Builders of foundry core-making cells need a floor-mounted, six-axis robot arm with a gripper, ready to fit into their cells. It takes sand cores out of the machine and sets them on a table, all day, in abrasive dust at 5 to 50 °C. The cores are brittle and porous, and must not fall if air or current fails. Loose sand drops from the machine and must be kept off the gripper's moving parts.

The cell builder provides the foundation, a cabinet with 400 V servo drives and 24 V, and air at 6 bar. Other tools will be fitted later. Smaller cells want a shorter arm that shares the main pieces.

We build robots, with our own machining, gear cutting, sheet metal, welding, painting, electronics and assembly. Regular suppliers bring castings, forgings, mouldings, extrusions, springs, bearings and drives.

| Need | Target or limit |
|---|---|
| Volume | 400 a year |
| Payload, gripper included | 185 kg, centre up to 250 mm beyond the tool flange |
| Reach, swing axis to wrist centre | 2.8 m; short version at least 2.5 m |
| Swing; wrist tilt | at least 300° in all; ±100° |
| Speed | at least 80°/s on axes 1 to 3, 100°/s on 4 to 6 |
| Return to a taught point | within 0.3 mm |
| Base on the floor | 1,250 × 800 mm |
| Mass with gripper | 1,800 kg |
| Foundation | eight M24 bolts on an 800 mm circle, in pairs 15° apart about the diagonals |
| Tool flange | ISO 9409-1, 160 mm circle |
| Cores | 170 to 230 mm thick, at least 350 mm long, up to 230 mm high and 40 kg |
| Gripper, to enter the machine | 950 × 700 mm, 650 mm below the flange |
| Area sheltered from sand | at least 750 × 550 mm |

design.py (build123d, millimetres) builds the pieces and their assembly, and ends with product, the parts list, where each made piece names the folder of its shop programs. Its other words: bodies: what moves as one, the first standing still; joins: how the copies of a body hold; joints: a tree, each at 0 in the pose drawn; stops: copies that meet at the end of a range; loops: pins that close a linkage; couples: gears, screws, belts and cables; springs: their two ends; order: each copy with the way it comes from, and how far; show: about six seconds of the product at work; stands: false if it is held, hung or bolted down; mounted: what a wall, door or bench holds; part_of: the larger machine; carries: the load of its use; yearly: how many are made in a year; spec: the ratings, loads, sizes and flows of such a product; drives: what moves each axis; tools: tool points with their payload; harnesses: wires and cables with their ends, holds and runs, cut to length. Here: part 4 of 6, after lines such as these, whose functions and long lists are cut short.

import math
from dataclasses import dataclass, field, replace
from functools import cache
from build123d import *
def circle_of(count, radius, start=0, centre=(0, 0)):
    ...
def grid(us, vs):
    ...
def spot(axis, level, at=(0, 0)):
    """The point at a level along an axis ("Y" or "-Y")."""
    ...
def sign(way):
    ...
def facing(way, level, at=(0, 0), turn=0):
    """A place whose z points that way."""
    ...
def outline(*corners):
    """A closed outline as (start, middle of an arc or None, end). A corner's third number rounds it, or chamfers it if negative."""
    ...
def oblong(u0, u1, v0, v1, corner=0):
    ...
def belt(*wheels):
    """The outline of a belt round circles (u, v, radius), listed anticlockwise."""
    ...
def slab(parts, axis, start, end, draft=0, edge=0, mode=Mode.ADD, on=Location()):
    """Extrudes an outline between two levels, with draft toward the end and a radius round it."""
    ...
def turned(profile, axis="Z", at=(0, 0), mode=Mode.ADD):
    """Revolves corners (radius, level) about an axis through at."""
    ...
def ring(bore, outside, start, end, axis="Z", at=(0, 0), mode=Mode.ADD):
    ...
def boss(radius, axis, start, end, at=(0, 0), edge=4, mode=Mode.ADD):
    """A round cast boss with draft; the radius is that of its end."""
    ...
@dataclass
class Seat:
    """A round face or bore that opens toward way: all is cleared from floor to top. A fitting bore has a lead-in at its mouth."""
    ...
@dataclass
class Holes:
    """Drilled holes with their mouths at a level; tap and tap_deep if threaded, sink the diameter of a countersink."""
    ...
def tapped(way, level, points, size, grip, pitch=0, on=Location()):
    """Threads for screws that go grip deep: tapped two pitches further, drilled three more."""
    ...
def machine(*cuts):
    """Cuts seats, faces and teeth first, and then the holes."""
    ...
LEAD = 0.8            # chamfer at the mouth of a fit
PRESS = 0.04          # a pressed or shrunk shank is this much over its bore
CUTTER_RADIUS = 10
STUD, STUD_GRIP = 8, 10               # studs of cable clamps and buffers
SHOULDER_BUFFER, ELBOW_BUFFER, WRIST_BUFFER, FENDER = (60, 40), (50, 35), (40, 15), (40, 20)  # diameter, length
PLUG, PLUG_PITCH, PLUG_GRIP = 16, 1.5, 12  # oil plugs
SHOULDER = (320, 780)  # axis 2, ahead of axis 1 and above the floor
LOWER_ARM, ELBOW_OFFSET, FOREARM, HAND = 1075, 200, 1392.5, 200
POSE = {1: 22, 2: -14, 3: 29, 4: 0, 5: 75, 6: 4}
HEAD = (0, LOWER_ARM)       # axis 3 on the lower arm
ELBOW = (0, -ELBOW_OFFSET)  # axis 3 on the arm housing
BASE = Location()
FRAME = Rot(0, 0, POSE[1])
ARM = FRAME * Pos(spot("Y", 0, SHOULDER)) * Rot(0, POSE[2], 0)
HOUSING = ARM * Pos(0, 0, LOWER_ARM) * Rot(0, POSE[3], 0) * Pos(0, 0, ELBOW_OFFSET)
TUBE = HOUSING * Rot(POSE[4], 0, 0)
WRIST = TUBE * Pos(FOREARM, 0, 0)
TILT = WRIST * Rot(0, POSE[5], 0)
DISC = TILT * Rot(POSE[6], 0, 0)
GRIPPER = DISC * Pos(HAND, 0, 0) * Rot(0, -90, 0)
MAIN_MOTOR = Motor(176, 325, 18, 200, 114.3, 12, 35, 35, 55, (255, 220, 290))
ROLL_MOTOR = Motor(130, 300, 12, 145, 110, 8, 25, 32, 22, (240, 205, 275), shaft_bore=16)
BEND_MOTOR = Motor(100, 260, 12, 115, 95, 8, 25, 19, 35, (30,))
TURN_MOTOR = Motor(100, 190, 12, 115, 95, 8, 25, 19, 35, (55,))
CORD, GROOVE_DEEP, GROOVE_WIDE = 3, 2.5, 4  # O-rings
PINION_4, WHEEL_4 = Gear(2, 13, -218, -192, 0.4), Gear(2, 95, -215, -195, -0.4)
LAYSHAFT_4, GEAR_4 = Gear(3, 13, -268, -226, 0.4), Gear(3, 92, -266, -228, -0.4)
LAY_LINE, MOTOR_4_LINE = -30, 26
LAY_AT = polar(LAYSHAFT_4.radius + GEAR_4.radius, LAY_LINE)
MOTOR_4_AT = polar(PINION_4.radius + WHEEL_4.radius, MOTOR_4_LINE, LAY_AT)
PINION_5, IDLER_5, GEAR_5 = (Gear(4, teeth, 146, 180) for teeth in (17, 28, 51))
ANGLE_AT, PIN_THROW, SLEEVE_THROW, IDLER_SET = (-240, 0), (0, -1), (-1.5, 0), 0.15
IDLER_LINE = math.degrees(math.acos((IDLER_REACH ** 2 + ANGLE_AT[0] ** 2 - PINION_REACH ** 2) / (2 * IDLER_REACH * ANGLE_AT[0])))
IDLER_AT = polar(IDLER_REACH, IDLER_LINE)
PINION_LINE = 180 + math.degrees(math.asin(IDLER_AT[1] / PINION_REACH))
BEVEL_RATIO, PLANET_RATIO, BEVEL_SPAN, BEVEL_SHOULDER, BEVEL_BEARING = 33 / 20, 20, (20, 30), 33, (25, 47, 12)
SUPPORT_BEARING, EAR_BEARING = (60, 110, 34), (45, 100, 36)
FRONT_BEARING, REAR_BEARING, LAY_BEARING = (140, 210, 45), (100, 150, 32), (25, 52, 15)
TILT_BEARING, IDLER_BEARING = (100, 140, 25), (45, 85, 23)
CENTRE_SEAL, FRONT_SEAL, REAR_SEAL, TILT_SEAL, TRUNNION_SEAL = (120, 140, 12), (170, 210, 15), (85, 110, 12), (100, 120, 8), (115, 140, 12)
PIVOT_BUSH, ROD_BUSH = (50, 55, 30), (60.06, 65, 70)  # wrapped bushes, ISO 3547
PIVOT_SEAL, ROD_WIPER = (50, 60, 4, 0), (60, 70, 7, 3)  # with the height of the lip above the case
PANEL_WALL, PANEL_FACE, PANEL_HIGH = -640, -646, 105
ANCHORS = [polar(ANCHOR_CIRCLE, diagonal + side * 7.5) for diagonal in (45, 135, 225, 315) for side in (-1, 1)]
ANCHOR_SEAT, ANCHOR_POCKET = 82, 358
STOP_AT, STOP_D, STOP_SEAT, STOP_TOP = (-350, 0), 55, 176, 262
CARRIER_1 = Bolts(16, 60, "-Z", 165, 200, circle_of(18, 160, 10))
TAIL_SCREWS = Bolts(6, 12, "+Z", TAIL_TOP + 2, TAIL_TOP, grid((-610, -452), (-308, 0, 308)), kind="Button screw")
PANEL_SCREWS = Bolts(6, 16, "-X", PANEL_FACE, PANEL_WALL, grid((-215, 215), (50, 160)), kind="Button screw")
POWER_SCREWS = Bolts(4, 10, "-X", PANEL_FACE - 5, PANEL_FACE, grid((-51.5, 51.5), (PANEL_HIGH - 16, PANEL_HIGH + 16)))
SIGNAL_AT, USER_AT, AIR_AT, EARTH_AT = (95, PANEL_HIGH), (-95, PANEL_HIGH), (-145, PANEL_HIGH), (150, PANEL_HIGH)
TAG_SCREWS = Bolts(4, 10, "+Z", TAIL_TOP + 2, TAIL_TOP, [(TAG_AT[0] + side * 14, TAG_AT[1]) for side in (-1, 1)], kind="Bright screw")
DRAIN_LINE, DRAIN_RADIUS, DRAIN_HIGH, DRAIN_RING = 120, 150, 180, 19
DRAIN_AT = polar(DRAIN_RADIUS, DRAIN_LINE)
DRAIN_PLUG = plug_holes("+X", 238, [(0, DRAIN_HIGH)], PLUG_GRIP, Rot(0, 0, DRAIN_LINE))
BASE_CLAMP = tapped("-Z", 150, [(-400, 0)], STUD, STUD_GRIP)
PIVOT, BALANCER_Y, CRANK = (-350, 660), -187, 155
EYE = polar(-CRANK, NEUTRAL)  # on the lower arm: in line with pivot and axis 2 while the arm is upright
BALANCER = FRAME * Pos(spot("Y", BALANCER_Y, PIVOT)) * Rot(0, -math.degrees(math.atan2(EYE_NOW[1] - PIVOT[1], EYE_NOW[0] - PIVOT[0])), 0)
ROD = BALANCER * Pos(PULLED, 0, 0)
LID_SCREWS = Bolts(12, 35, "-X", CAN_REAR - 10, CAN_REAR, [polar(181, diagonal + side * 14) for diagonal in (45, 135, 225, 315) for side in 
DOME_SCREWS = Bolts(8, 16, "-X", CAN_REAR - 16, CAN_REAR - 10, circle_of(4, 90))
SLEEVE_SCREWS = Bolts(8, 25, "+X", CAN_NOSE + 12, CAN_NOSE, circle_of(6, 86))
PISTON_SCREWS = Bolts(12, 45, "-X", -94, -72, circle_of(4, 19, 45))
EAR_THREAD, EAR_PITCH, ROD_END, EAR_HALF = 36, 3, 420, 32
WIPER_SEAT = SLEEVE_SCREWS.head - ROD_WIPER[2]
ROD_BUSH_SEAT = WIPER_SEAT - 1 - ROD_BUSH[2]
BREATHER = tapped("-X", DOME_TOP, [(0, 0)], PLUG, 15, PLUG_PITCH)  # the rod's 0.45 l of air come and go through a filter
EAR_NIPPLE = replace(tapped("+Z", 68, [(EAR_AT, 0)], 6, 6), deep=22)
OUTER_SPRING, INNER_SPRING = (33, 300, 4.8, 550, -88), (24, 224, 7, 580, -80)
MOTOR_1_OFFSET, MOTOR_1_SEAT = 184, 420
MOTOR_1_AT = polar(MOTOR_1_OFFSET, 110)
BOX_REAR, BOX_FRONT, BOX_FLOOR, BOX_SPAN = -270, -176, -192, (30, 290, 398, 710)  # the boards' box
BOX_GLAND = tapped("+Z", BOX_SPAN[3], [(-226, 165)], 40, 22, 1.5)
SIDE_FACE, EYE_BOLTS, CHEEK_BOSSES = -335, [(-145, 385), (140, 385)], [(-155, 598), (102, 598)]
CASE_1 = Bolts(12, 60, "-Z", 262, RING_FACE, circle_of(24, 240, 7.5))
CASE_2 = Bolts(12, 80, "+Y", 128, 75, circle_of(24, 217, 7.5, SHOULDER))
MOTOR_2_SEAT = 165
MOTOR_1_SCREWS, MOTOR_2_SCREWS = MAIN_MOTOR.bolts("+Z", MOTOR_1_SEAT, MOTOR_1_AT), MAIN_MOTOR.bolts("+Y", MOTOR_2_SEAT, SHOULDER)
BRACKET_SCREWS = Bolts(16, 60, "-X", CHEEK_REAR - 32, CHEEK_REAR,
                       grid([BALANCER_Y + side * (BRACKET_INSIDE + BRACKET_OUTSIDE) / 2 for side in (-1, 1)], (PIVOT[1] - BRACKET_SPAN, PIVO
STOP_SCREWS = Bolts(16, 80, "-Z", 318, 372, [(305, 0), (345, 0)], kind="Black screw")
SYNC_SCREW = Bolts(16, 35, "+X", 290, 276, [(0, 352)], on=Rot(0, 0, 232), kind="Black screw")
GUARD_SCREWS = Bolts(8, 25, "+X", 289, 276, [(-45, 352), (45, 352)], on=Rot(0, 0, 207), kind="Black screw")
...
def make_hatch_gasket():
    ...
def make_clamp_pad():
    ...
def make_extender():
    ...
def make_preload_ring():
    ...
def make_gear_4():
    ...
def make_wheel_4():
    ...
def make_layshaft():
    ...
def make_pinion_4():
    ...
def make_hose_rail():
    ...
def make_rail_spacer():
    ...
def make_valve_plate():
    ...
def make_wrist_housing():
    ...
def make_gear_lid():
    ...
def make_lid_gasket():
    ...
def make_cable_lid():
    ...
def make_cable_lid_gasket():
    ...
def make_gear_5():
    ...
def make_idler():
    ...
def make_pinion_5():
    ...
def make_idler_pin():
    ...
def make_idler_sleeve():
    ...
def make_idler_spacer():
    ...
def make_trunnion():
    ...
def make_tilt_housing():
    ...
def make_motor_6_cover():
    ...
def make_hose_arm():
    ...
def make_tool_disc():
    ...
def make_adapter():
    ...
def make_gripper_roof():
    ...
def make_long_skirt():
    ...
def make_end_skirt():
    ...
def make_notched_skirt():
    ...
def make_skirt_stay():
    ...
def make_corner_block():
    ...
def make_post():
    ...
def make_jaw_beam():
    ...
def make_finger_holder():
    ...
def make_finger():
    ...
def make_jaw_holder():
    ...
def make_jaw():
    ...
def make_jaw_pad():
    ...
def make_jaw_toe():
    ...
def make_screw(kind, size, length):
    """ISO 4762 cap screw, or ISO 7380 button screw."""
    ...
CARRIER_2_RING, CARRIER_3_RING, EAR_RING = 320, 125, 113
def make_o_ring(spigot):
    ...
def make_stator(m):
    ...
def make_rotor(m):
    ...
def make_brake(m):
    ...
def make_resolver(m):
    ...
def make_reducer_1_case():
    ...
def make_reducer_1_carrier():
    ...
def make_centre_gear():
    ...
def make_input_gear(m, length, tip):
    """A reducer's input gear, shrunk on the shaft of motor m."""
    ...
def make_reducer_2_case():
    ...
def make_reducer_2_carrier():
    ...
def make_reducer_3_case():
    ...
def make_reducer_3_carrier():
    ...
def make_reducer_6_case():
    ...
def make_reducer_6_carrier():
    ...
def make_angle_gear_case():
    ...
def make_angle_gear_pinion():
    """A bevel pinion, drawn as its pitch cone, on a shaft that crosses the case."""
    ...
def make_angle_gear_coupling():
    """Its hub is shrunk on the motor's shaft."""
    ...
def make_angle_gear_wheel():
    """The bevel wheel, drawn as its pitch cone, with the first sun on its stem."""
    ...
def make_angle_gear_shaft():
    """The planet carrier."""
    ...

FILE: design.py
@cache
def make_bearing_ring(sizes, outer):
    """One ring of a roller bearing, standing on z = 0; the rollers are drawn with the inner one."""
    bore, outside, wide = sizes
    middle, roller, gap = (bore + outside) / 4, (outside - bore) / 10, 0.05 * outer
    lip = middle - roller / 4 + gap
    race = [(lip, wide), (lip, 0.8 * wide + gap), (middle + roller + gap, 0.8 * wide + gap), (middle + roller + gap, 0.2 * wide - gap), (lip, 0.2 * wide - gap), (lip, 0)]
    edge = (outside if outer else bore) / 2
    return lathed([(edge, 0, -1), (edge, wide, -1), *race])


@cache
def make_seal(sizes):
    bore, outside, wide = sizes
    return lathed([(bore / 2 + 1, 0), (outside / 2, 0, -0.5), (outside / 2, wide, -0.5), (outside / 2 - 2, wide), (outside / 2 - 2, 2), (bore / 2 + 3.5, 2),
                   (bore / 2 + 3.5, wide - 1), (bore / 2, wide - 1), (bore / 2, wide - 3)])


@cache
def make_wiper(sizes, shaft):
    """A steel-cased lip that looks outward, drawn as it lies on its shaft."""
    bore, outside, wide, lip = sizes
    return lathed([(bore / 2 + 1, 0), (outside / 2, 0, -0.4), (outside / 2, wide), (outside / 2 - 1.5, wide), (outside / 2 - 1.5, 1.5), (bore / 2 + 2.5, 1.5),
                   (bore / 2 + 1, wide + lip), (shaft / 2, wide + lip), (shaft / 2, wide + lip - 1)])


@cache
def make_pivot_cap():
    r, wide = PIVOT_SEAL[1] / 2, PIVOT_SEAL[2]
    return lathed([(0, 0), (r, 0, -0.4), (r, wide), (r - 2, wide), (r - 2, 1.2, 1), (0, 1.2)])


def make_breather():
    with BuildPart() as part:
        turned([(5, -10), (PLUG / 2, -10, -1), (PLUG / 2, 7, 2), (0, 7), (0, 5), (5, 5)])
        slab(outline(*circle_of(6, 11)), "Z", 0, 4)
        ring(0, 10, 0, 4, mode=Mode.SUBTRACT)
    return part.part


@cache
def make_bush(sizes):
    with BuildPart() as part:
        ring(sizes[0], sizes[1] + 2 * PRESS, 0, sizes[2])
    return part.part


def make_key(key):
    wide, high, start, end, radius, deep = key
    return plate(belt((0, start + wide / 2, wide / 2), (0, end - wide / 2, wide / 2)), "X", radius - deep, radius - deep + high)


def make_lock_nut():
    with BuildPart() as part:
        turned([(NUT_THREAD / 2, NUT_BACK), (62.5, NUT_BACK, -3), (62.5, NUT_FACE, -1), (NUT_THREAD / 2, NUT_FACE)])
        with Locations((0, 0, -275)), PolarLocations(62.5, 4):
            Box(8, 10, 20, mode=Mode.SUBTRACT)
    return part.part


def make_tab_washer():
    """Its inner tab lies in the shaft's slot, and one outer tab is bent into the nut's."""
    with BuildPart() as part:
        ring(NUT_THREAD + 0.2, 117, NUT_FACE, WASHER_SEAT)
        with Locations((0, 0, (NUT_FACE + WASHER_SEAT) / 2)), PolarLocations(61, 16, 360 / 17, 360 * 16 / 17):
            Box(10, 9, WASHER_SEAT - NUT_FACE)
        slab(oblong(44, 60.5, -4.9, 4.9), "Z", NUT_FACE, WASHER_SEAT)
        slab(oblong(58.75, 60.5, -4.9, 4.9), "Z", NUT_FACE - 6, NUT_FACE)
    return part.part


def make_circlip():
    with BuildPart() as part:
        ring(CIRCLIP[0], 38, *CIRCLIP[1:])
        slab(oblong(0, 20, -2, 2), "Z", *CIRCLIP[1:], mode=Mode.SUBTRACT)
    return part.part


@cache
def make_oil_plug():
    with BuildPart() as part:
        turned([(0, -PLUG_GRIP), (PLUG / 2, -PLUG_GRIP, -1), (PLUG / 2, 0), (10.5, 0), (10.5, 3, -0.5), (0, 3)])
        slab(outline(*circle_of(6, 4.6)), "Z", 3, -4, mode=Mode.SUBTRACT)
    return part.part


def make_grease_nipple():
    with BuildPart() as part:
        turned([(0, -5.5), (3, -5.5, -0.5), (3, 3), (2.2, 6), (3.25, 8, 1), (2, 10.5), (0, 10.5)])
        slab(outline(*circle_of(6, 4)), "Z", 0, 3)
    return part.part


@cache
def make_anchor():
    with BuildPart() as part:
        turned([(0, 0), (12, 0), (12, ANCHOR_SEAT), (22, ANCHOR_SEAT), (22, ANCHOR_SEAT + 4), (12, ANCHOR_SEAT + 4), (12, 128, -2), (0, 128)])
        slab(outline(*circle_of(6, 20.8)), "Z", ANCHOR_SEAT + 4, ANCHOR_SEAT + 25)
    return part.part


@cache
def make_eye_bolt():
    with BuildPart() as part:
        turned([(0, -27), (8, -27, -1), (8, 0), (17.5, 0), (17.5, 5), (10, 13), (0, 13)])
        with Locations(Pos(0, 0, 32) * Rot(0, 90, 0)):
            Torus(24.5, 7)
    return part.part


def stud(shoulder):
    return [(0, -STUD_GRIP), (STUD / 2, -STUD_GRIP, -0.6), (STUD / 2, 0), (shoulder, 0)]


@cache
def make_buffer(sizes):
    d, length = sizes
    return lathed([*stud(d / 2), (d / 2, length, 5), (0, length)])


# Cable clamps: bore, and height of its middle above the seat
TRUNK_CLAMP, CENTRE_CLAMP, ARM_CLAMP, DRESS_CLAMP, WRIST_CLAMP, SMALL_CLAMP, LEAD_CLAMP = (26, 36), (26, 84), (21, 24), (20, 18), (14, 20), (12, 20), (9, 20)
TUBE_CLAMP_REACH, CONDUIT_CLAMP = 52, (DRESS_CLAMP[0], CONDUIT_Y - WRIST_HALF)
BOX_GLAND_BORE, TILT_GLAND_BORE = 32, 10
# Each cable and each single core has a hole of its own in the rubber, a few tenths under its size: places, diameter
BOX_INSERT_HOLES = [(circle_of(3, 3.7, 30) + circle_of(10, 12), 4.8), (circle_of(4, 7.9, 54), 1.4)]
CAP_GLAND_HOLES = [(circle_of(4, 4.6, 45), 4.8), (circle_of(8, 9.5, 22.5), 1.6)]


def clamp_ring(bore, reach):
    """A rubber-lined clamp about X on its post."""
    turned([(bore / 2, -10, 2), (bore / 2 + 5, -10, 1), (bore / 2 + 5, 10, 1), (bore / 2, 10, 2)], "X", (0, reach))


@cache
def make_clamp(sizes):
    bore, reach = sizes
    with BuildPart() as part:
        turned([*stud(7), (7, reach - bore / 2 - 1), (0, reach - bore / 2 - 1)])
        clamp_ring(bore, reach)
    return part.part


TUBE_CLAMP_THREAD = tapped("-Z", 0, [(0, 0)], 8, 10)


def make_tube_clamp():
    with BuildPart() as part:
        ring(0, 24, 0, TUBE_CLAMP_REACH - WRIST_CLAMP[0] / 2 - 1)
        clamp_ring(WRIST_CLAMP[0], TUBE_CLAMP_REACH)
        machine(TUBE_CLAMP_THREAD)
    return part.part


@cache
def make_gland(thread, bore):
    with BuildPart() as part:
        slab(outline(*circle_of(6, thread * 0.68)), "Z", 0, 7)
        turned([(0, -10), (thread / 2, -10, -1), (thread / 2, 3), (thread * 0.56, 3), (thread * 0.56, 24, 4), (0, 24)])
        ring(0, bore, -10, 24, mode=Mode.SUBTRACT)
    return part.part


def make_box_insert():
    """Slit to each hole, and squeezed by the gland's nut; the slits are shut"""
    with BuildPart() as part:
        ring(0, BOX_GLAND_BORE + 0.4, 8, 24)
        machine(*[Holes("+Z", 24, points, d, 17) for points, d in BOX_INSERT_HOLES])
    return part.part


def slot_grommet(corner, holes=()):
    """Its grooves take the slot's edges, and it is a little wider and longer than its share of the slot."""
    half, (inner, outer) = GROMMET_LONG / 2 + 0.2, CAP_WALL
    with BuildPart() as part:
        for lip, start, end in ((3, inner + 3, inner), (0.3, inner, outer), (3, outer, outer - 3)):
            rear, side = -half - lip * (corner > 0), SLOT_HALF + lip
            slab(outline((rear, -side, corner), (half, -side), (half, side), (rear, side, corner)), "Z", start, end)
        machine(*[Holes("-Z", outer - 3, points, d, 15) for points, d in holes])
    return part.part


def make_cap_gland():
    return slot_grommet(CUTTER_RADIUS, CAP_GLAND_HOLES)


def make_cap_blank():
    return slot_grommet(0)


@cache
def make_grommet(panel):
    bore = TRUNK_CLAMP[0] / 2
    return lathed([(bore, -panel - 3), (16, -panel - 3), (17, -panel), (15, -panel), (15, 0), (20, 0), (20, 8, 2), (bore, 8)])


@cache
def make_panel_socket(outside, inside):
    """A round socket or bulkhead coupling on z = 0, with its nut behind the panel."""
    with BuildPart() as part:
        turned([(0, -inside), (10, -inside, -1), (10, 0), (11, 0), (11, outside, -1), (0, outside)])
        slab(outline(*circle_of(6, 15.5)), "Z", 0, 8)
    return part.part


@cache
def make_nut(size, flats, high):
    with BuildPart() as part:
        slab(outline(*circle_of(6, flats / math.sqrt(3))), "Z", 0, high)
        ring(0, size, 0, high, mode=Mode.SUBTRACT)
    return part.part


def make_power_socket():
    with BuildPart() as part:
        slab(oblong(-57, 57, PANEL_HIGH - 23, PANEL_HIGH + 23, 4), "X", POWER_SCREWS.joint, POWER_SCREWS.head)
        slab(oblong(-40, 40, PANEL_HIGH - 17, PANEL_HIGH + 17, 4), "X", PANEL_WALL + 8, PANEL_WALL - 30)
        machine(POWER_SCREWS.clear)
    return part.part


def make_hood(lower):
    """Heavy-duty connector, size 24 B: the housing that hangs in the bracket, or the hood on it."""
    span = (HOOD_X - 55, HOOD_X + 55, SHELF_Y - 22, SHELF_Y + 22)
    start, end, way = (SHELF_TOP + 18, SHELF_TOP - 100, -1) if lower else (SHELF_TOP + 18, SHELF_TOP + 98, 1)
    with BuildPart() as part:
        slab(oblong(*span, 7), "Z", start, end, 1, 4)
        slab(outline(*circle_of(6, 20, 0, (HOOD_X - way * 14, SHELF_Y))), "Z", end, end + way * 12)
        boss(15, "Z", end, end + way * 34, (HOOD_X - way * 14, SHELF_Y))
        if lower:
            slab(oblong(span[0] - 16, span[1] + 16, span[2] - 4, span[3] + 4, 4), "Z", SHELF_TOP, HOOD_SCREWS.head)
            machine(HOOD_SCREWS.clear)
        else:
            for x in (-28, 28):
                ring(0, 9, SHELF_Y - 29, SHELF_Y + 29, "Y", (HOOD_X + x, start + 9))
    return part.part


@cache
def make_pillar(length):
    with BuildPart() as part:
        slab(outline(*circle_of(6, 3.2)), "Z", 0, length)
        ring(0, 3, -6, 0)
        ring(0, 3, length - 8, length, mode=Mode.SUBTRACT)
    return part.part


BATTERY_SPAN = (62, 96, 606, 666)


def make_battery():
    with BuildPart() as part:
        slab(oblong(*BATTERY_SPAN[:2], 592, 680, 3), "X", BOX_FLOOR, BATTERY_SCREWS.head)
        slab(oblong(*BATTERY_SPAN, 5), "X", BOX_FLOOR, BOX_FLOOR - 34, edge=4)
        machine(BATTERY_SCREWS.clear)
    return part.part


@cache
def make_dowel(d, length):
    return lathed([(0, 0), (d / 2, 0, -1), (d / 2, length, -1), (0, length)])


def make_valve():
    x, z = VALVE_AT
    with BuildPart() as part:
        slab(oblong(x - 58, x + 58, z - 34, z + 26, 4), "Y", RAIL_SIDE / 2, VALVE_SCREWS.head)
        for step in (-26, 0, 26):
            slab(oblong(x + step - 11, x + step + 11, z - 28, z + 22, 3), "Y", VALVE_SCREWS.head, VALVE_SCREWS.head - 22, edge=2)
        machine(VALVE_SCREWS.clear)
    return part.part


GAUGE_PORT = (8, 41)


@cache
def make_regulator():
    with BuildPart() as part:
        turned([*stud(12), (12, 24), (0, 24)])
        slab(oblong(-22, 22, -20, 20, 4), "Z", 20, 62, edge=3)
        turned([(0, 18), (15, 18), (15, 30), (17, 30), (16, 66, 4), (0, 66)], "Y", (0, 41))
        ring(0, 10, 12, 22, "X", GAUGE_PORT, Mode.SUBTRACT)
    return part.part


@cache
def make_gauge():
    with BuildPart() as part:
        slab(outline((22, 2), (64, 2, 10), (64, 30), (52, 30), (52, 14), (22, 14)), "Z", 35, 47)
        ring(0, 10, 14, 22, "X", GAUGE_PORT)
        turned([(0, 30), (23, 30, 3), (23, 56, 1), (20, 56), (20, 54), (0, 54)], at=(58, 46))
    return part.part


BORE_START = CYLINDER_SPAN[0] + 22


def make_cylinder_body():
    front, rear = CYLINDER_SPAN[0], BORE_START + 20 + JAW_TRAVEL
    with BuildPart() as part:
        slab(oblong(-CYLINDER_HALF, CYLINDER_HALF, CYLINDER_Z - CYLINDER_HALF, BEAM_UNDER, 3), "X", *CYLINDER_SPAN)
        turned([(0, front), (10.04, front), (10.04, BORE_START), (25.04, BORE_START), (25.04, rear), (0, rear)], "X", (0, CYLINDER_Z), Mode.SUBTRACT)
        machine(CYLINDER_SCREWS.thread, CHECK_SCREWS.thread, SENSOR_SCREWS.thread)
    return part.part


def make_cylinder_rod():
    with BuildPart() as part:
        turned([(0, ROD_FACE), (10, ROD_FACE, -0.5), (10, BORE_START), (25, BORE_START), (25, BORE_START + 20), (0, BORE_START + 20)], "X", (0, CYLINDER_Z))
        machine(ROD_SCREW.thread)
    return part.part


def make_swivel_rotor():
    bore, lip = ADAPTER_RADIUS + 0.2, SWIVEL_TRACK + 3
    return lathed([(bore, BOX_TOP), (lip, BOX_TOP), (lip, BOX_TOP + 2), (SWIVEL_TRACK, BOX_TOP + 2), (SWIVEL_TRACK, SWIVEL_TOP), (lip, SWIVEL_TOP), (lip, SWIVEL_TOP + 2),
                   (101, SWIVEL_TOP + 2, -LEAD), (101, -1), (bore, -1, -LEAD)], "Z", SWIVEL_SCREWS.thread)


def make_swivel_stator():
    rear, front = HAND - SWIVEL_TOP + 0.1, HAND - BOX_TOP - 2.1
    with BuildPart() as part:
        turned([(SWIVEL_TRACK + 0.05, rear), (SWIVEL_RADIUS, rear, -1), (SWIVEL_RADIUS, front, -1), (SWIVEL_TRACK + 0.05, front)], "X")
        slab(oblong(SWIVEL_TRACK + 2, SWIVEL_FACE, -32, 32, 3), "X", rear, front - 6)
        turned([(0, CASE_6.head - 2), (5, CASE_6.head - 2, -1), (5, rear), (0, rear)], "X", (SWIVEL_PIN, 0))
    return part.part


CHECK_PORTS = -120


def make_check_valve():
    return plate(oblong(-180, CHECK_PORTS, -298, -232, 3), "Y", CYLINDER_HALF, CHECK_SCREWS.head, CHECK_SCREWS.clear)


def make_jaw_sensor():
    return plate(oblong(-230, CHECK_PORTS, -303, -289, 2), "Y", SENSOR_SCREWS.head, -CYLINDER_HALF, SENSOR_SCREWS.clear)


@cache
def make_guide_rail():
    holes = [(x, 0) for x, _ in GUIDE_RAIL_SCREWS.points[::2]]
    side = [(10, BEAM_UNDER), (10, BEAM_UNDER - 7), (8, BEAM_UNDER - 9), (8, BEAM_UNDER - 12), (10, BEAM_UNDER - 14), (10, BEAM_UNDER - 17.5)]
    return plate(outline(*side, *[(-y, z) for y, z in side[::-1]]), "X", *GUIDE_SPAN, replace(GUIDE_RAIL_SCREWS, points=holes).clear,
                 *[Seat("counterbore", "-Z", 9.5, GUIDE_RAIL_SCREWS.head, side[-1][1], at) for at in holes])


CARRIAGE_THREADS = replace(CARRIAGE_SCREWS, points=[(x, y - GUIDE_YS[0]) for x, y in CARRIAGE_SCREWS.points[:4]]).thread


@cache
def make_carriage():
    side = [(22, CARRIAGE_FACE), (22, BEAM_UNDER - 4.6), (10.05, BEAM_UNDER - 4.6), (10.05, BEAM_UNDER - 7), (8.05, BEAM_UNDER - 9), (8.05, BEAM_UNDER - 12),
            (10.05, BEAM_UNDER - 14), (10.05, BEAM_UNDER - 17.55)]
    return plate(outline(*side, *[(-y, z) for y, z in side[::-1]]), "X", CARRIAGE_X - 38.75, CARRIAGE_X + 38.75, CARRIAGE_THREADS)


# ---------------------------------------------------------------- where the pieces go

MOTOR_1 = FRAME * facing("+Z", MOTOR_1_SEAT, MOTOR_1_AT)
MOTOR_2 = FRAME * facing("+Y", MOTOR_2_SEAT, SHOULDER, 180)
MOTOR_3 = HOUSING * facing("+Y", 0, ELBOW)
MOTOR_4 = HOUSING * facing("+X", MOTOR_4_SEAT, MOTOR_4_AT)
MOTOR_5 = WRIST * facing("-X", MOTOR_5_SEAT)
MOTOR_6 = TILT * facing("-X", MOTOR_6_SEAT)
MAIN_MOTORS = (MOTOR_1, MOTOR_2, MOTOR_3)
LAY_TURN, IDLER_TURN = GEAR_4.mesh(LAYSHAFT_4, 90 + POSE[4], LAY_LINE), GEAR_5.mesh(IDLER_5, -POSE[5], IDLER_LINE)
ON_TUBE = TUBE * facing("+X", 0, turn=90)
ON_LAYSHAFT = HOUSING * facing("+X", 0, LAY_AT, LAY_TURN)
ON_MOTOR_4 = HOUSING * facing("+X", 0, MOTOR_4_AT, WHEEL_4.mesh(PINION_4, LAY_TURN, MOTOR_4_LINE))
ON_IDLER_PIN, ON_IDLER_SLEEVE, ON_IDLER = (WRIST * facing("-Y", 0, at, turn) for at, turn in ((IDLER_PIN_AT, 0), (IDLER_AT, 0), (IDLER_AT, IDLER_TURN)))
ON_BEVEL = WRIST * facing("-X", ANGLE_AT[0])
AT_BEVEL = [ON_BEVEL * facing(way, sign(way) * BEVEL_SHOULDER) for way in ("+Z", "-Z")]
ON_ANGLE_GEAR = WRIST * facing("-Y", 0, ANGLE_AT, IDLER_5.mesh(PINION_5, IDLER_TURN, PINION_LINE))
BRACKETS = [FRAME * Pos(spot("Y", y, PIVOT)) for y, _ in BRACKET_SCREWS.points[::2]]
PIVOT_CAPS, PIVOT_SEALS = ([place * facing(way, sign(way) * PIVOT_BUSH[2] / 2) for place, way in zip(BRACKETS, ways)] for ways in (("-Y", "+Y"), ("+Y", "-Y")))
AT_SUPPORT, AT_EAR = ARM * facing("+Y", -341), ARM * facing("+Y", BALANCER_Y - EAR_BEARING[2] / 2, EYE)
AT_FRONT, AT_REAR = HOUSING * facing("+X", 170), HOUSING * facing("+X", -185)
AT_LAYSHAFT = [HOUSING * facing("+X", x, LAY_AT) for x in (-187, -287)]
AT_TILT = [WRIST * facing(way, sign(way) * 118) for way in ("-Y", "+Y")]


def seated(frame, holes, turn=0):
    """The places of pieces that are screwed into tapped holes."""
    return [frame * place * Rot(0, 0, turn) for place in holes.places]


def all_seated(frame, features):
    return [place for holes in features for place in seated(frame, holes)]


TRUNK_CLAMPS = seated(BASE, BASE_CLAMP) + seated(FRAME, DECK_CLAMP) + seated(ARM, INNER_CLAMP, 90)
CENTRE_CLAMPS = seated(FRAME * HOLDER_TURN, HOLDER_CLAMP, 90)
ARM_CLAMPS = seated(ARM, UPPER_CLAMP, 120) + seated(HOUSING, DRUM_CLAMP, 90)
WRIST_CLAMPS, LEAD_CLAMPS = seated(HOUSING, COVER_CLAMP) + seated(WRIST, CHEEK_CLAMPS)[:1], seated(WRIST, CHEEK_CLAMPS)[1:]
SMALL_CLAMPS = seated(HOUSING, RAIL_SIDE_CLAMP, 20)
TUBE_CLAMP = TUBE * facing("+Y", TUBE_CLAMP_SCREW.joint, TUBE_CLAMP_SCREW.points[0])
DRESS_PLACES = [seated(ARM, DRESS_CLAMPS, 95)[0], seated(ARM, DRESS_CLAMPS)[1], *seated(HOUSING, RAIL_CLAMPS)[:2], seated(HOUSING, RAIL_CLAMPS, 15)[2]]

PLUG_PLACES = (seated(FRAME, FRAME_PLUG) + seated(FRAME, FLANGE_PLUGS) + all_seated(HOUSING, DRUM_PLUGS) + seated(HOUSING, GEAR_PLUGS) + seated(WRIST, WRIST_PLUGS)
               + all_seated(TILT, TILT_PLUGS) + seated(BASE, DRAIN_PLUG))
SHOULDER_STOPS, ELBOW_STOPS, WRIST_STOPS = all_seated(FRAME, SHOULDER_BUFFERS), all_seated(ARM, ELBOW_BUFFERS), all_seated(WRIST, WRIST_BUFFERS)
REGULATORS = [HOUSING * facing("-Y", RAIL_SIDE / 2, at) for at in REGULATORS_AT]
PANEL_PLACES = [facing("-X", PANEL_SCREWS.head, at) for at in (SIGNAL_AT, USER_AT, AIR_AT)]
COUPLING = ARM * facing("+Z", SHELF_TOP, (COUPLING_X, SHELF_Y))

# Every screwed joint: its screws, the frame they are drawn in, the body that carries them
SCREWED = [
    *[(bolts, BASE, "base") for bolts in (CARRIER_1, TAIL_SCREWS, TAG_SCREWS, PANEL_SCREWS, POWER_SCREWS, EARTH_SCREW)],
    *[(bolts, FRAME, "frame") for bolts in (CASE_1, CASE_2, MOTOR_1_SCREWS, MOTOR_2_SCREWS, BRACKET_SCREWS, STOP_SCREWS, SYNC_SCREW, GUARD_SCREWS, GUIDE_SCREWS,
                                            HOLDER_SCREWS, BOX_SCREWS, SUPPORT_SCREW, BOSS_SCREW, BATTERY_SCREWS, MEASURING_SCREWS, BRAKE_SCREWS)],
    *[(bolts, BALANCER, "balancer") for bolts in (LID_SCREWS, DOME_SCREWS, SLEEVE_SCREWS)], (PISTON_SCREWS, ROD, "rod"),
    *[(bolts, ARM, "lower arm") for bolts in (CARRIER_2, CARRIER_3, PIN_SCREW, PLATE_SCREWS, SHELF_SCREWS, HOOD_SCREWS)],
    *[(bolts, HOUSING, "arm housing") for bolts in (CASE_3, MOTOR_3_SCREWS, MOTOR_4_SCREWS, GEAR_COVER_SCREWS, CAP_SCREWS, RAIL_SCREWS, VALVE_PLATE_SCREWS, VALVE_SCREWS)],
    *[(bolts, TUBE, "forearm") for bolts in (TUBE_SCREWS, EXTENDER_SCREWS, HATCH_SCREWS, TUBE_CLAMP_SCREW)],
    *[(bolts, WRIST, "forearm") for bolts in (MOTOR_5_SCREWS, ANGLE_SCREWS, IDLER_SCREW, GEAR_LID_SCREWS, CABLE_LID_SCREWS)],
    *[(bolts, TILT, "tilt") for bolts in (MOTOR_6_SCREWS, CUP_SCREWS, GEAR_5_SCREWS, TRUNNION_SCREWS, PLAIN_CASE_6, HOSE_ARM_SCREWS)], (DISC_SCREWS, DISC, "tool"),
    *[(bolts, GRIPPER, "tool") for bolts in (TOOL_SCREWS, LONG_SKIRT_SCREWS, *END_SKIRT_SCREWS, *STAY_SCREWS, *CORNER_SCREWS, POST_TOP_SCREWS, POST_FOOT_SCREWS,
                                             FINGER_SCREWS, CYLINDER_SCREWS, GUIDE_RAIL_SCREWS, CHECK_SCREWS, SENSOR_SCREWS, SWIVEL_SCREWS)],
    *[(bolts, GRIPPER, "jaw") for bolts in (CARRIAGE_SCREWS, JAW_SCREWS, ROD_SCREW, TOE_SCREWS)]]


def all_screws(name):
    return [frame * b.on * facing(b.way, b.head, p) * make_screw(b.kind, b.size, b.length) for b, frame, _ in SCREWED if b.name == name for p in b.points]


def screws(bolts):
    """The names of one joint's screws."""
    alike = [b for b, _, _ in SCREWED if b.name == bolts.name for _ in b.points]
    return [f"{bolts.name}-{k}" for k, b in enumerate(alike, 1) if b is bolts]


if __name__ == "__main__":
    assembly = Compound(children=[
        BASE * make_base(),  # Base-1
        *[Pos(*at) * make_anchor() for at in ANCHORS],  # Anchor
        BASE * make_tail_cover(),  # Tail cover-1
        BASE * make_tag_plate(),  # Tag plate-1
        BASE * make_connector_plate(),  # Connector plate-1
        BASE * make_power_socket(),  # Power socket-1
        *[place * make_panel_socket(24, 20) for place in PANEL_PLACES[:2]],  # Signal socket
        *[place * make_panel_socket(60, 45) for place in (PANEL_PLACES[2], COUPLING)],  # Air coupling
        *[place * make_nut(20, 24, 5) for place in (*[p * Pos(0, 0, -11) for p in PANEL_PLACES], COUPLING * Pos(0, 0, -10))],  # Panel nut
        Pos(*STOP_AT) * make_stop_pin(),  # Stop pin-1
        Pos(*DRAIN_AT, CARRIER_1.joint - GROOVE_DEEP + CORD / 2) * make_o_ring(DRAIN_RING),  # Drain O-ring-1
        BASE * make_reducer_1_carrier(),  # Reducer 1 carrier-1
        Pos(0, 0, CENTRE_SEAL_AT) * make_seal(CENTRE_SEAL),  # Centre seal-1
        FRAME * make_reducer_1_case(),  # Reducer 1 case-1
        FRAME * make_centre_gear(),  # Reducer 1 centre gear-1
        MOTOR_1 * make_input_gear(MAIN_MOTOR, 68, 25.9),  # Reducer 1 input gear-1
        FRAME * facing("+Z", 312) * make_o_ring(440),  # Reducer 1 O-ring-1
        FRAME * make_frame(),  # Frame-1
        FRAME * make_stop_block(),  # Stop block-1
        FRAME * SYNC_SCREW.on * make_sync_block(),  # Sync block-1
        FRAME * GUARD_SCREWS.on * make_scale_guard(),  # Scale guard-1
        *[FRAME * facing("-Y", SIDE_FACE - 10, at) * make_eye_bolt() for at in EYE_BOLTS],  # Eye bolt
        FRAME * make_cable_guide(),  # Cable guide-1
        FRAME * Pos(0, 0, GUIDE_RING_AT) * make_o_ring(GUIDE_PILOT),  # Guide O-ring-1
        FRAME * HOLDER_TURN * make_harness_holder(),  # Harness holder-1
        board_place(MEASURING_BOARD) * make_measuring_board(),  # Measuring board-1
        board_place(BRAKE_BOARD) * make_brake_board(),  # Brake board-1
        *[FRAME * facing("-X", BOX_FLOOR, at) * make_pillar(MEASURING_BOARD[3]) for at in MEASURING_SCREWS.points],  # Short pillar
        *[FRAME * facing("-X", BOX_FLOOR, at) * make_pillar(BRAKE_BOARD[3]) for at in BRAKE_SCREWS.points],  # Long pillar
        FRAME * make_battery(),  # Battery-1
        FRAME * make_box_gasket(),  # Box gasket-1
        FRAME * make_box_cover(),  # Box cover-1
        *[place * make_stator(MAIN_MOTOR) for place in MAIN_MOTORS],  # Main motor stator
        *[place * make_rotor(MAIN_MOTOR) for place in MAIN_MOTORS],  # Main motor rotor
        *[place * make_brake(MAIN_MOTOR) for place in MAIN_MOTORS],  # Main motor brake
        *[place * make_resolver(MAIN_MOTOR) for place in MAIN_MOTORS],  # Main motor resolver
        *[place * Pos(0, 0, -4.5) * make_o_ring(MAIN_MOTOR.spigot) for place in MAIN_MOTORS],  # Main motor O-ring
        FRAME * make_reducer_2_case(),  # Reducer 2 case-1
        ARM * make_reducer_2_carrier(),  # Reducer 2 carrier-1
        MOTOR_2 * make_input_gear(MAIN_MOTOR, 170, 23),  # Reducer 2 input gear-1
        *[FRAME * facing("+Y", y, SHOULDER) * make_o_ring(400) for y in (62, 112)],  # Reducer 2 O-ring
        ARM * facing("+Y", CARRIER_2.joint + GROOVE_DEEP - CORD / 2) * make_o_ring(CARRIER_2_RING),  # Carrier 2 O-ring-1
        FRAME * make_motor_flange(),  # Motor flange-1
        FRAME * Pos(spot("Y", 0, SHOULDER)) * make_support_shaft(),  # Support shaft-1
        AT_SUPPORT * make_bearing_ring(SUPPORT_BEARING, False),  # Support bearing inner-1
        AT_SUPPORT * make_bearing_ring(SUPPORT_BEARING, True),  # Support bearing outer-1
        *[place * make_buffer(SHOULDER_BUFFER) for place in SHOULDER_STOPS],  # Shoulder buffer
        *[place * make_pivot_bracket() for place in BRACKETS],  # Pivot bracket
        *[place * facing("+Y", -PIVOT_BUSH[2] / 2) * make_bush(PIVOT_BUSH) for place in BRACKETS],  # Pivot bush
        *[place * make_wiper(PIVOT_SEAL, TRUNNION_D) for place in PIVOT_SEALS],  # Pivot seal
        *[place * make_pivot_cap() for place in PIVOT_CAPS],  # Pivot cap
        BALANCER * make_balancer_housing(),  # Balancer housing-1
        BALANCER * make_balancer_lid(),  # Balancer lid-1
        BALANCER * make_balancer_dome(),  # Balancer dome-1
        BALANCER * make_guide_sleeve(),  # Guide sleeve-1
        BALANCER * facing("+X", ROD_BUSH_SEAT) * make_bush(ROD_BUSH),  # Rod bush-1
        BALANCER * facing("+X", WIPER_SEAT) * make_wiper(ROD_WIPER, ROD_WIPER[0]),  # Rod wiper-1
        *[place * make_breather() for place in seated(BALANCER, BREATHER)],  # Breather
        ROD * facing("+X", OUTER_SPRING[4]) * make_outer_spring(),  # Outer spring-1
        ROD * facing("+X", INNER_SPRING[4]) * make_inner_spring(),  # Inner spring-1
        ROD * make_piston(),  # Piston-1
        ROD * make_piston_rod(),  # Piston rod-1
        ROD * make_ear(),  # Ear-1
        AT_EAR * make_bearing_ring(EAR_BEARING, False),  # Ear bearing inner-1
        AT_EAR * make_bearing_ring(EAR_BEARING, True),  # Ear bearing outer-1
        *[ARM * facing(way, BALANCER_Y, EYE) * make_sealing_ring() for way in ("-Y", "+Y")],  # Sealing ring
        *[ARM * facing(way, BALANCER_Y, EYE) * Pos(0, 0, EAR_HALF + GROOVE_DEEP - CORD / 2) * make_o_ring(EAR_RING) for way in ("-Y", "+Y")],  # Ear O-ring
        *[place * make_grease_nipple() for place in seated(ROD, EAR_NIPPLE)],  # Grease nipple
        ARM * Pos(spot("Y", 0, EYE)) * make_ear_pin(),  # Ear pin-1
        ARM * make_lower_arm(),  # Lower arm-1
        *[place * make_buffer(ELBOW_BUFFER) for place in ELBOW_STOPS],  # Elbow buffer
        *[place * make_buffer(FENDER) for place in seated(ARM, FENDER_SEAT)],  # Cable fender
        ARM * make_arm_plate(),  # Arm plate-1
        ARM * make_connector_bracket(),  # Connector bracket-1
        ARM * make_hood(True),  # Connector housing-1
        ARM * make_hood(False),  # Connector hood-1
        ARM * facing("+Z", SHELF_TOP, (SHELF_GLAND_X, SHELF_Y)) * make_grommet(5),  # Bracket grommet-1
        ARM * make_reducer_3_carrier(),  # Reducer 3 carrier-1
        HOUSING * make_reducer_3_case(),  # Reducer 3 case-1
        MOTOR_3 * make_input_gear(MAIN_MOTOR, 205, 23),  # Reducer 3 input gear-1
        HOUSING * facing("+Y", -125, ELBOW) * make_o_ring(370),  # Reducer 3 O-ring-1
        ARM * facing("+Y", CARRIER_3.joint + GROOVE_DEEP - CORD / 2, HEAD) * make_o_ring(CARRIER_3_RING),  # Carrier 3 O-ring-1
        HOUSING * make_arm_housing(),  # Arm housing-1
        *[HOUSING * facing("-X", CASE_JOINT + 12, at) * make_dowel(10, 24) for at in COVER_DOWELS],  # Cover dowel
        HOUSING * make_cover_gasket(),  # Cover gasket-1
        HOUSING * make_gear_cover(),  # Gear cover-1
        HOUSING * make_cable_cap(),  # Cable cap-1
        HOUSING * make_cap_gasket(),  # Cap gasket-1
        MOTOR_4 * make_stator(ROLL_MOTOR),  # Motor 4 stator-1
        MOTOR_4 * make_rotor(ROLL_MOTOR),  # Motor 4 rotor-1
        MOTOR_4 * make_brake(ROLL_MOTOR),  # Motor 4 brake-1
        MOTOR_4 * make_resolver(ROLL_MOTOR),  # Motor 4 resolver-1
        MOTOR_4 * Pos(0, 0, -4.5) * make_o_ring(ROLL_MOTOR.spigot),  # Motor 4 O-ring-1
        ON_MOTOR_4 * make_pinion_4(),  # Pinion 4-1
        ON_LAYSHAFT * make_layshaft(),  # Layshaft-1
        ON_LAYSHAFT * make_key(LAY_KEY),  # Layshaft key-1
        ON_LAYSHAFT * make_wheel_4(),  # Wheel 4-1
        *[place * make_bearing_ring(LAY_BEARING, False) for place in AT_LAYSHAFT],  # Layshaft bearing inner
        *[place * make_bearing_ring(LAY_BEARING, True) for place in AT_LAYSHAFT],  # Layshaft bearing outer
        ON_TUBE * make_gear_4(),  # Gear 4-1
        ON_TUBE * make_key(TUBE_KEY),  # Tube key-1
        ON_TUBE * make_lock_nut(),  # Lock nut-1
        ON_TUBE * make_tab_washer(),  # Tab washer-1
        ON_TUBE * make_preload_ring(),  # Preload ring-1
        AT_FRONT * make_bearing_ring(FRONT_BEARING, False),  # Front bearing inner-1
        AT_FRONT * make_bearing_ring(FRONT_BEARING, True),  # Front bearing outer-1
        AT_REAR * make_bearing_ring(REAR_BEARING, False),  # Rear bearing inner-1
        AT_REAR * make_bearing_ring(REAR_BEARING, True),  # Rear bearing outer-1
        HOUSING * facing("-X", BARREL_FRONT + 0.5) * make_seal(FRONT_SEAL),  # Front seal-1
        HOUSING * facing("+X", COVER_BACK) * make_seal(REAR_SEAL),  # Rear seal-1
        TUBE * make_tube_shaft(),  # Tube shaft-1
        TUBE * make_hatch(),  # Hatch-1
        TUBE * make_hatch_gasket(),  # Hatch gasket-1
        TUBE * make_clamp_pad(),  # Clamp pad-1
        TUBE * make_extender(),  # Extender-1
        *[TUBE * facing("+X", x - 12, FLANGE_DOWEL[0]) * make_dowel(10, 24) for x in (TUBE_END, TUBE_END + EXTENDER)],  # Flange dowel
        WRIST * make_wrist_housing(),  # Wrist housing-1
        WRIST * make_lid_gasket(),  # Lid gasket-1
        WRIST * make_gear_lid(),  # Gear lid-1
        WRIST * make_cable_lid(),  # Cable lid-1
        WRIST * make_cable_lid_gasket(),  # Cable lid gasket-1
        *[place * make_buffer(WRIST_BUFFER) for place in WRIST_STOPS],  # Wrist buffer
        MOTOR_5 * make_stator(BEND_MOTOR),  # Motor 5 stator-1
        MOTOR_5 * make_rotor(BEND_MOTOR),  # Motor 5 rotor-1
        MOTOR_5 * make_brake(BEND_MOTOR),  # Motor 5 brake-1
        MOTOR_5 * make_resolver(BEND_MOTOR),  # Motor 5 resolver-1
        MOTOR_5 * Pos(0, 0, -4.5) * make_o_ring(BEND_MOTOR.spigot),  # Motor 5 O-ring-1
        ON_BEVEL * make_angle_gear_coupling(),  # Angle gear coupling-1
        ON_BEVEL * make_angle_gear_pinion(),  # Angle gear pinion-1
        *[place * make_bearing_ring(BEVEL_BEARING, False) for place in AT_BEVEL],  # Bevel bearing inner
        *[place * make_bearing_ring(BEVEL_BEARING, True) for place in AT_BEVEL],  # Bevel bearing outer
        ON_ANGLE_GEAR * make_angle_gear_wheel(),  # Angle gear wheel-1
        WRIST * make_angle_gear_case(),  # Angle gear case-1
        ON_ANGLE_GEAR * make_angle_gear_shaft(),  # Angle gear shaft-1
        ON_ANGLE_GEAR * make_circlip(),  # Circlip-1
        ON_ANGLE_GEAR * make_pinion_5(),  # Pinion 5-1
        ON_IDLER * make_idler(),  # Idler-1
        ON_IDLER_PIN * make_idler_pin(),  # Idler pin-1
        ON_IDLER_SLEEVE * make_idler_sleeve(),  # Idler sleeve-1
        ON_IDLER_PIN * make_idler_spacer(),  # Idler spacer-1
        ON_IDLER * Pos(0, 0, IDLER_SEAT) * make_bearing_ring(IDLER_BEARING, False),  # Idler bearing inner-1
        ON_IDLER * Pos(0, 0, IDLER_SEAT) * make_bearing_ring(IDLER_BEARING, True),  # Idler bearing outer-1
        TILT * facing("-Y", 0) * make_gear_5(),  # Gear 5-1
        TILT * facing("-Y", 12 - HUB_SEAT, HUB_POINTS[0]) * make_dowel(10.015, 24),  # Hub dowel-1
        *[TILT * facing(way, sign(way) * (HUB_SEAT + 1.2)) * make_o_ring(TILT_BEARING[0]) for way in ("-Y", "+Y")],  # Hub O-ring
        TILT * make_trunnion(),  # Trunnion-1
        *[place * make_bearing_ring(TILT_BEARING, False) for place in AT_TILT],  # Tilt bearing inner
        *[place * make_bearing_ring(TILT_BEARING, True) for place in AT_TILT],  # Tilt bearing outer
        *[place * Pos(0, 0, -9.5) * make_seal(TILT_SEAL) for place in AT_TILT],  # Tilt seal
        WRIST * facing("-Y", TRUNNION_TOP) * make_seal(TRUNNION_SEAL),  # Trunnion seal-1
        TILT * make_tilt_housing(),  # Tilt housing-1
        TILT * make_motor_6_cover(),  # Motor 6 cover-1
        TILT * facing("+X", CUP_RING_AT) * make_o_ring(CUP_SPIGOT),  # Cover O-ring-1
        MOTOR_6 * make_stator(TURN_MOTOR),  # Motor 6 stator-1
        MOTOR_6 * make_rotor(TURN_MOTOR),  # Motor 6 rotor-1
        MOTOR_6 * make_brake(TURN_MOTOR),  # Motor 6 brake-1
        MOTOR_6 * make_resolver(TURN_MOTOR),  # Motor 6 resolver-1
        MOTOR_6 * Pos(0, 0, -4.5) * make_o_ring(TURN_MOTOR.spigot),  # Motor 6 O-ring-1
        MOTOR_6 * make_input_gear(TURN_MOTOR, 104, 12),  # Reducer 6 input gear-1
        TILT * make_reducer_6_case(),  # Reducer 6 case-1
        DISC * make_reducer_6_carrier(),  # Reducer 6 carrier-1
        TILT * facing("+X", 130) * make_o_ring(160),  # Reducer 6 O-ring-1
        TILT * make_hose_arm(),  # Hose arm-1
        DISC * make_tool_disc(),  # Tool disc-1
        *[place * make_oil_plug() for place in PLUG_PLACES],  # Oil plug
        *[place * make_clamp(TRUNK_CLAMP) for place in TRUNK_CLAMPS],  # Trunk clamp
        *[place * make_clamp(CENTRE_CLAMP) for place in CENTRE_CLAMPS],  # Centre clamp
        *[place * make_clamp(ARM_CLAMP) for place in ARM_CLAMPS],  # Arm clamp
        *[place * make_clamp(WRIST_CLAMP) for place in WRIST_CLAMPS],  # Wrist clamp
        *[place * make_clamp(SMALL_CLAMP) for place in SMALL_CLAMPS],  # Small clamp
        *[place * make_clamp(LEAD_CLAMP) for place in LEAD_CLAMPS],  # Lead clamp
        *[place * make_clamp(DRESS_CLAMP) for place in DRESS_PLACES],  # Dress clamp
        *[place * make_clamp(CONDUIT_CLAMP) for place in seated(WRIST, LID_CLAMP)],  # Conduit clamp

        CENTRE_CLAMPS[0] * Pos(0, 0, -8) * make_nut(STUD, 13, 4),  # Clamp nut-1
        TUBE_CLAMP * make_tube_clamp(),  # Tube clamp-1
        *[place * make_gland(BOX_GLAND.tap, BOX_GLAND_BORE) for place in seated(FRAME, BOX_GLAND)],  # Box gland
        *[place * make_box_insert() for place in seated(FRAME, BOX_GLAND)],  # Box insert
        HOUSING * Pos(CAP_ENTRY, 0, 0) * make_cap_gland(),  # Cap gland-1
        HOUSING * Pos(CAP_ENTRY + GROMMET_LONG, 0, 0) * make_cap_blank(),  # Cap blank-1
        *[place * make_gland(CONDUIT_GLAND.tap, DRESS_CLAMP[0]) for place in seated(TILT, CONDUIT_GLAND)],  # Conduit gland
        *[place * make_gland(TILT_GLAND.tap, TILT_GLAND_BORE) for place in seated(TILT, TILT_GLAND)],  # Tilt gland
        *[HOUSING * Pos(*at) * make_rail_spacer() for at in RAIL_FEET],  # Rail spacer
        HOUSING * make_hose_rail(),  # Hose rail-1
        HOUSING * make_valve_plate(),  # Valve plate-1
        HOUSING * make_valve(),  # Valve block-1
        *[place * make_regulator() for place in REGULATORS],  # Regulator
        *[place * make_gauge() for place in REGULATORS],  # Gauge
        GRIPPER * make_adapter(),  # Adapter-1
        GRIPPER * Pos(TOOL_CIRCLE, 0, -12) * make_dowel(12, 24),  # Tool dowel-1
        GRIPPER * make_gripper_roof(),  # Gripper roof-1
        GRIPPER * make_swivel_rotor(),  # Swivel rotor-1
        TILT * make_swivel_stator(),  # Swivel stator-1
        *[GRIPPER * Rot(0, 0, turn) * make_long_skirt() for turn in (0, 180)],  # Long skirt
        GRIPPER * make_notched_skirt(),  # Notched skirt-1
        GRIPPER * Rot(0, 0, 180) * make_end_skirt(),  # End skirt-1
        *[GRIPPER * Pos(*at) * make_skirt_stay() for at in grid((-STAY_X, STAY_X), (-STAY_Y, STAY_Y))],  # Skirt stay
        *[GRIPPER * Pos(*at) * make_corner_block() for at in grid((-STAY_X, STAY_X), (-CORNER_Y, CORNER_Y))],  # Corner block
        *[GRIPPER * Pos(*at) * make_post() for at in POSTS],  # Post
        GRIPPER * make_jaw_beam(),  # Jaw beam-1
        *[GRIPPER * Pos(*at) * make_finger_holder() for at in FINGERS],  # Finger holder
        *[GRIPPER * Pos(*at) * make_finger() for at in FINGERS],  # Finger
        GRIPPER * make_cylinder_body(),  # Cylinder body-1
        GRIPPER * make_cylinder_rod(),  # Cylinder rod-1
        GRIPPER * make_check_valve(),  # Check valve-1
        GRIPPER * make_jaw_sensor(),  # Jaw sensor-1
        *[GRIPPER * Pos(0, y, 0) * make_guide_rail() for y in GUIDE_YS],  # Guide rail
        *[GRIPPER * Pos(0, y, 0) * make_carriage() for y in GUIDE_YS],  # Carriage
        GRIPPER * make_jaw_holder(),  # Jaw holder-1
        GRIPPER * make_jaw(),  # Jaw-1
        GRIPPER * make_jaw_pad(),  # Jaw pad-1
        GRIPPER * make_jaw_toe(),  # Jaw toe-1
        *all_screws("Black button screw M5x10"),  # Black button screw M5x10
        *all_screws("Black screw M4x20"),  # Black screw M4x20
        *all_screws("Black screw M4x30"),  # Black screw M4x30
        *all_screws("Black screw M5x20"),  # Black screw M5x20
        *all_screws("Black screw M5x35"),  # Black screw M5x35
        *all_screws("Black screw M6x20"),  # Black screw M6x20
        *all_screws("Black screw M8x25"),  # Black screw M8x25
        *all_screws("Black screw M8x35"),  # Black screw M8x35
        *all_screws("Black screw M8x40"),  # Black screw M8x40
        *all_screws("Black screw M8x50"),  # Black screw M8x50
        *all_screws("Black screw M10x40"),  # Black screw M10x40
        *all_screws("Black screw M16x35"),  # Black screw M16x35
        *all_screws("Black screw M16x80"),  # Black screw M16x80
        *all_screws("Bright screw M4x10"),  # Bright screw M4x10
        *all_screws("Bright screw M5x60"),  # Bright screw M5x60
        *all_screws("Bright screw M6x8"),  # Bright screw M6x8
        *all_screws("Bright screw M8x30"),  # Bright screw M8x30
        *all_screws("Bright screw M10x25"),  # Bright screw M10x25
        *all_screws("Bright screw M10x30"),  # Bright screw M10x30
        *all_screws("Bright screw M10x55"),  # Bright screw M10x55
        *all_screws("Bright screw M10x90"),  # Bright screw M10x90
        *all_screws("Bright screw M12x20"),  # Bright screw M12x20
        *all_screws("Button screw M6x12"),  # Button screw M6x12
        *all_screws("Button screw M6x16"),  # Button screw M6x16
        *all_screws("Screw M3x8"),  # Screw M3x8
        *all_screws("Screw M4x10"),  # Screw M4x10
        *all_screws("Screw M5x16"),  # Screw M5x16
        *all_screws("Screw M6x16"),  # Screw M6x16
        *all_screws("Screw M6x20"),  # Screw M6x20
        *all_screws("Screw M6x30"),  # Screw M6x30
        *all_screws("Screw M8x16"),  # Screw M8x16
        *all_screws("Screw M8x25"),  # Screw M8x25
        *all_screws("Screw M8x35"),  # Screw M8x35
        *all_screws("Screw M10x30"),  # Screw M10x30
        *all_screws("Screw M10x70"),  # Screw M10x70
        *all_screws("Screw M10x90"),  # Screw M10x90
        *all_screws("Screw M12x35"),  # Screw M12x35
        *all_screws("Screw M12x45"),  # Screw M12x45
        *all_screws("Screw M12x50"),  # Screw M12x50
        *all_screws("Screw M12x60"),  # Screw M12x60
        *all_screws("Screw M12x80"),  # Screw M12x80
        *all_screws("Screw M16x60"),  # Screw M16x60
        *all_screws("Screw M16x150"),  # Screw M16x150
    ])


def at(frame, x=0, y=0, z=0):
    return list((frame * Pos(x, y, z)).position)


def toward(frame, way):
    """A direction ("-Y") or a move (x, y, z) of a link, in the product's frame."""
    return list(Vector(at(frame, *(spot(way, sign(way)) if isinstance(way, str) else way))) - frame.position)


# ---------------------------------------------------------------- wiring

# The controller's cabinet holds the fuses, the drives, the contactors and the stop button that opens them. Through the power socket it gives
# each motor its earth and three phases (400 V; at rated torque 18 A for axes 1 to 3, then 7, 6 and 5 A, never all at once) and the brake board +24V
# for its buttons and LIFT, 24 V and 4.2 A through the brake contactor. These are fine-stranded single cores, which bear over 1000 degrees of twist a metre;
# no cable through axes 1 and 4 is over 5 across, and these bear 400. The first signal socket brings the measuring board 24 V, 0.1 A, and RS-422,
# and its shell earths that cable's screen; without them the battery feeds its controller and its exciter. Each brake has a pair from the brake board,
# each resolver three pairs in one screen, whose drain wire goes through every plug to the measuring board and is earthed there.
# Phases, brake and resolver never share a plug: motors 1 to 4 have an M23 power socket (630 V, 28 A; U 1, V 2, earth 3, W 6) and two M12,
# motors 5 and 6 have leads that end in three plug pairs each (Mini-Fit: 600 V, 9 A) under the cable lid, where the wrist is parted from the arm.
# The second signal socket and the air coupling bring the valves 24 V, 0.05 A a coil, and 6 bar, and take the jaw sensor's signal back.
# A 5/3 valve works the jaw and two 5/2 are spare. If air or current fails or a hose tears, the check valve on the cylinder holds the grip.
# The cable ways in base and lower arm are open to the air, and motors and plugs there are IP67; forearm and wrist are shut by gaskets and grommets.
MOTOR_AMPS = {1: 18, 2: 18, 3: 18, 4: 7, 5: 6, 6: 5}
STATORS = {**{k: (f"Main motor stator-{k}", place, MAIN_MOTOR) for k, place in enumerate(MAIN_MOTORS, 1)},
           4: ("Motor 4 stator-1", MOTOR_4, ROLL_MOTOR), 5: ("Motor 5 stator-1", MOTOR_5, BEND_MOTOR), 6: ("Motor 6 stator-1", MOTOR_6, TURN_MOTOR)}
MOTOR_PLUGS = {"power": "M23 6", "brake": "M12 4", "resolver": "M12 8"}
# The wrist's plug pairs and their places (y, z) in the cheek. No two are alike
WRIST_PAIRS_AT, WRIST_PAIRS = -215, {"power 5": ("Mini-Fit 2x3", 136, -14), "brake 5": ("Micro-Fit 2x2", 154, -14), "resolver 5": ("Micro-Fit 2x4", 170, -12),
                                     "power 6": ("Mini-Fit 2x2", 136, 24), "brake 6": ("Micro-Fit 2x1", 154, 24), "resolver 6": ("Micro-Fit 2x5", 170, 24)}
CORE_COLOURS = ("white", "brown", "green", "yellow", "grey", "pink", "blue")
VALVE_CORES = [[net, str(k), str(k), colour, 0.2] for k, (net, colour) in enumerate(zip(("GRIP", "RELEASE", "VALVE2", "VALVE3", "SENSOR24V", "JAW", "0V"), CORE_COLOURS), 1)]


def plug(copy, by, place, **more):
    return {"on": copy, "by": by, "at": at(place), "out": toward(place, "+Z"), "row": toward(place, "+X"), "fitted_in_place": True, **more}


def held(copy, place, reach):
    return {"by": copy, "at": at(place, 0, 0, reach), "along": toward(place, "+X")}


def sealed(copy, place, level):
    return {"by": copy, "at": at(place, 0, 0, level), "along": toward(place, "+Z")}


def led(frame, *points):
    return [at(frame, *point) for point in points]


def covered(cover, *via):
    return {"via": list(via), "cover": cover}


def hose(colour, d, start, end):
    return {"kind": f"{colour} PU hose", "d": d, "from": start, "to": end}
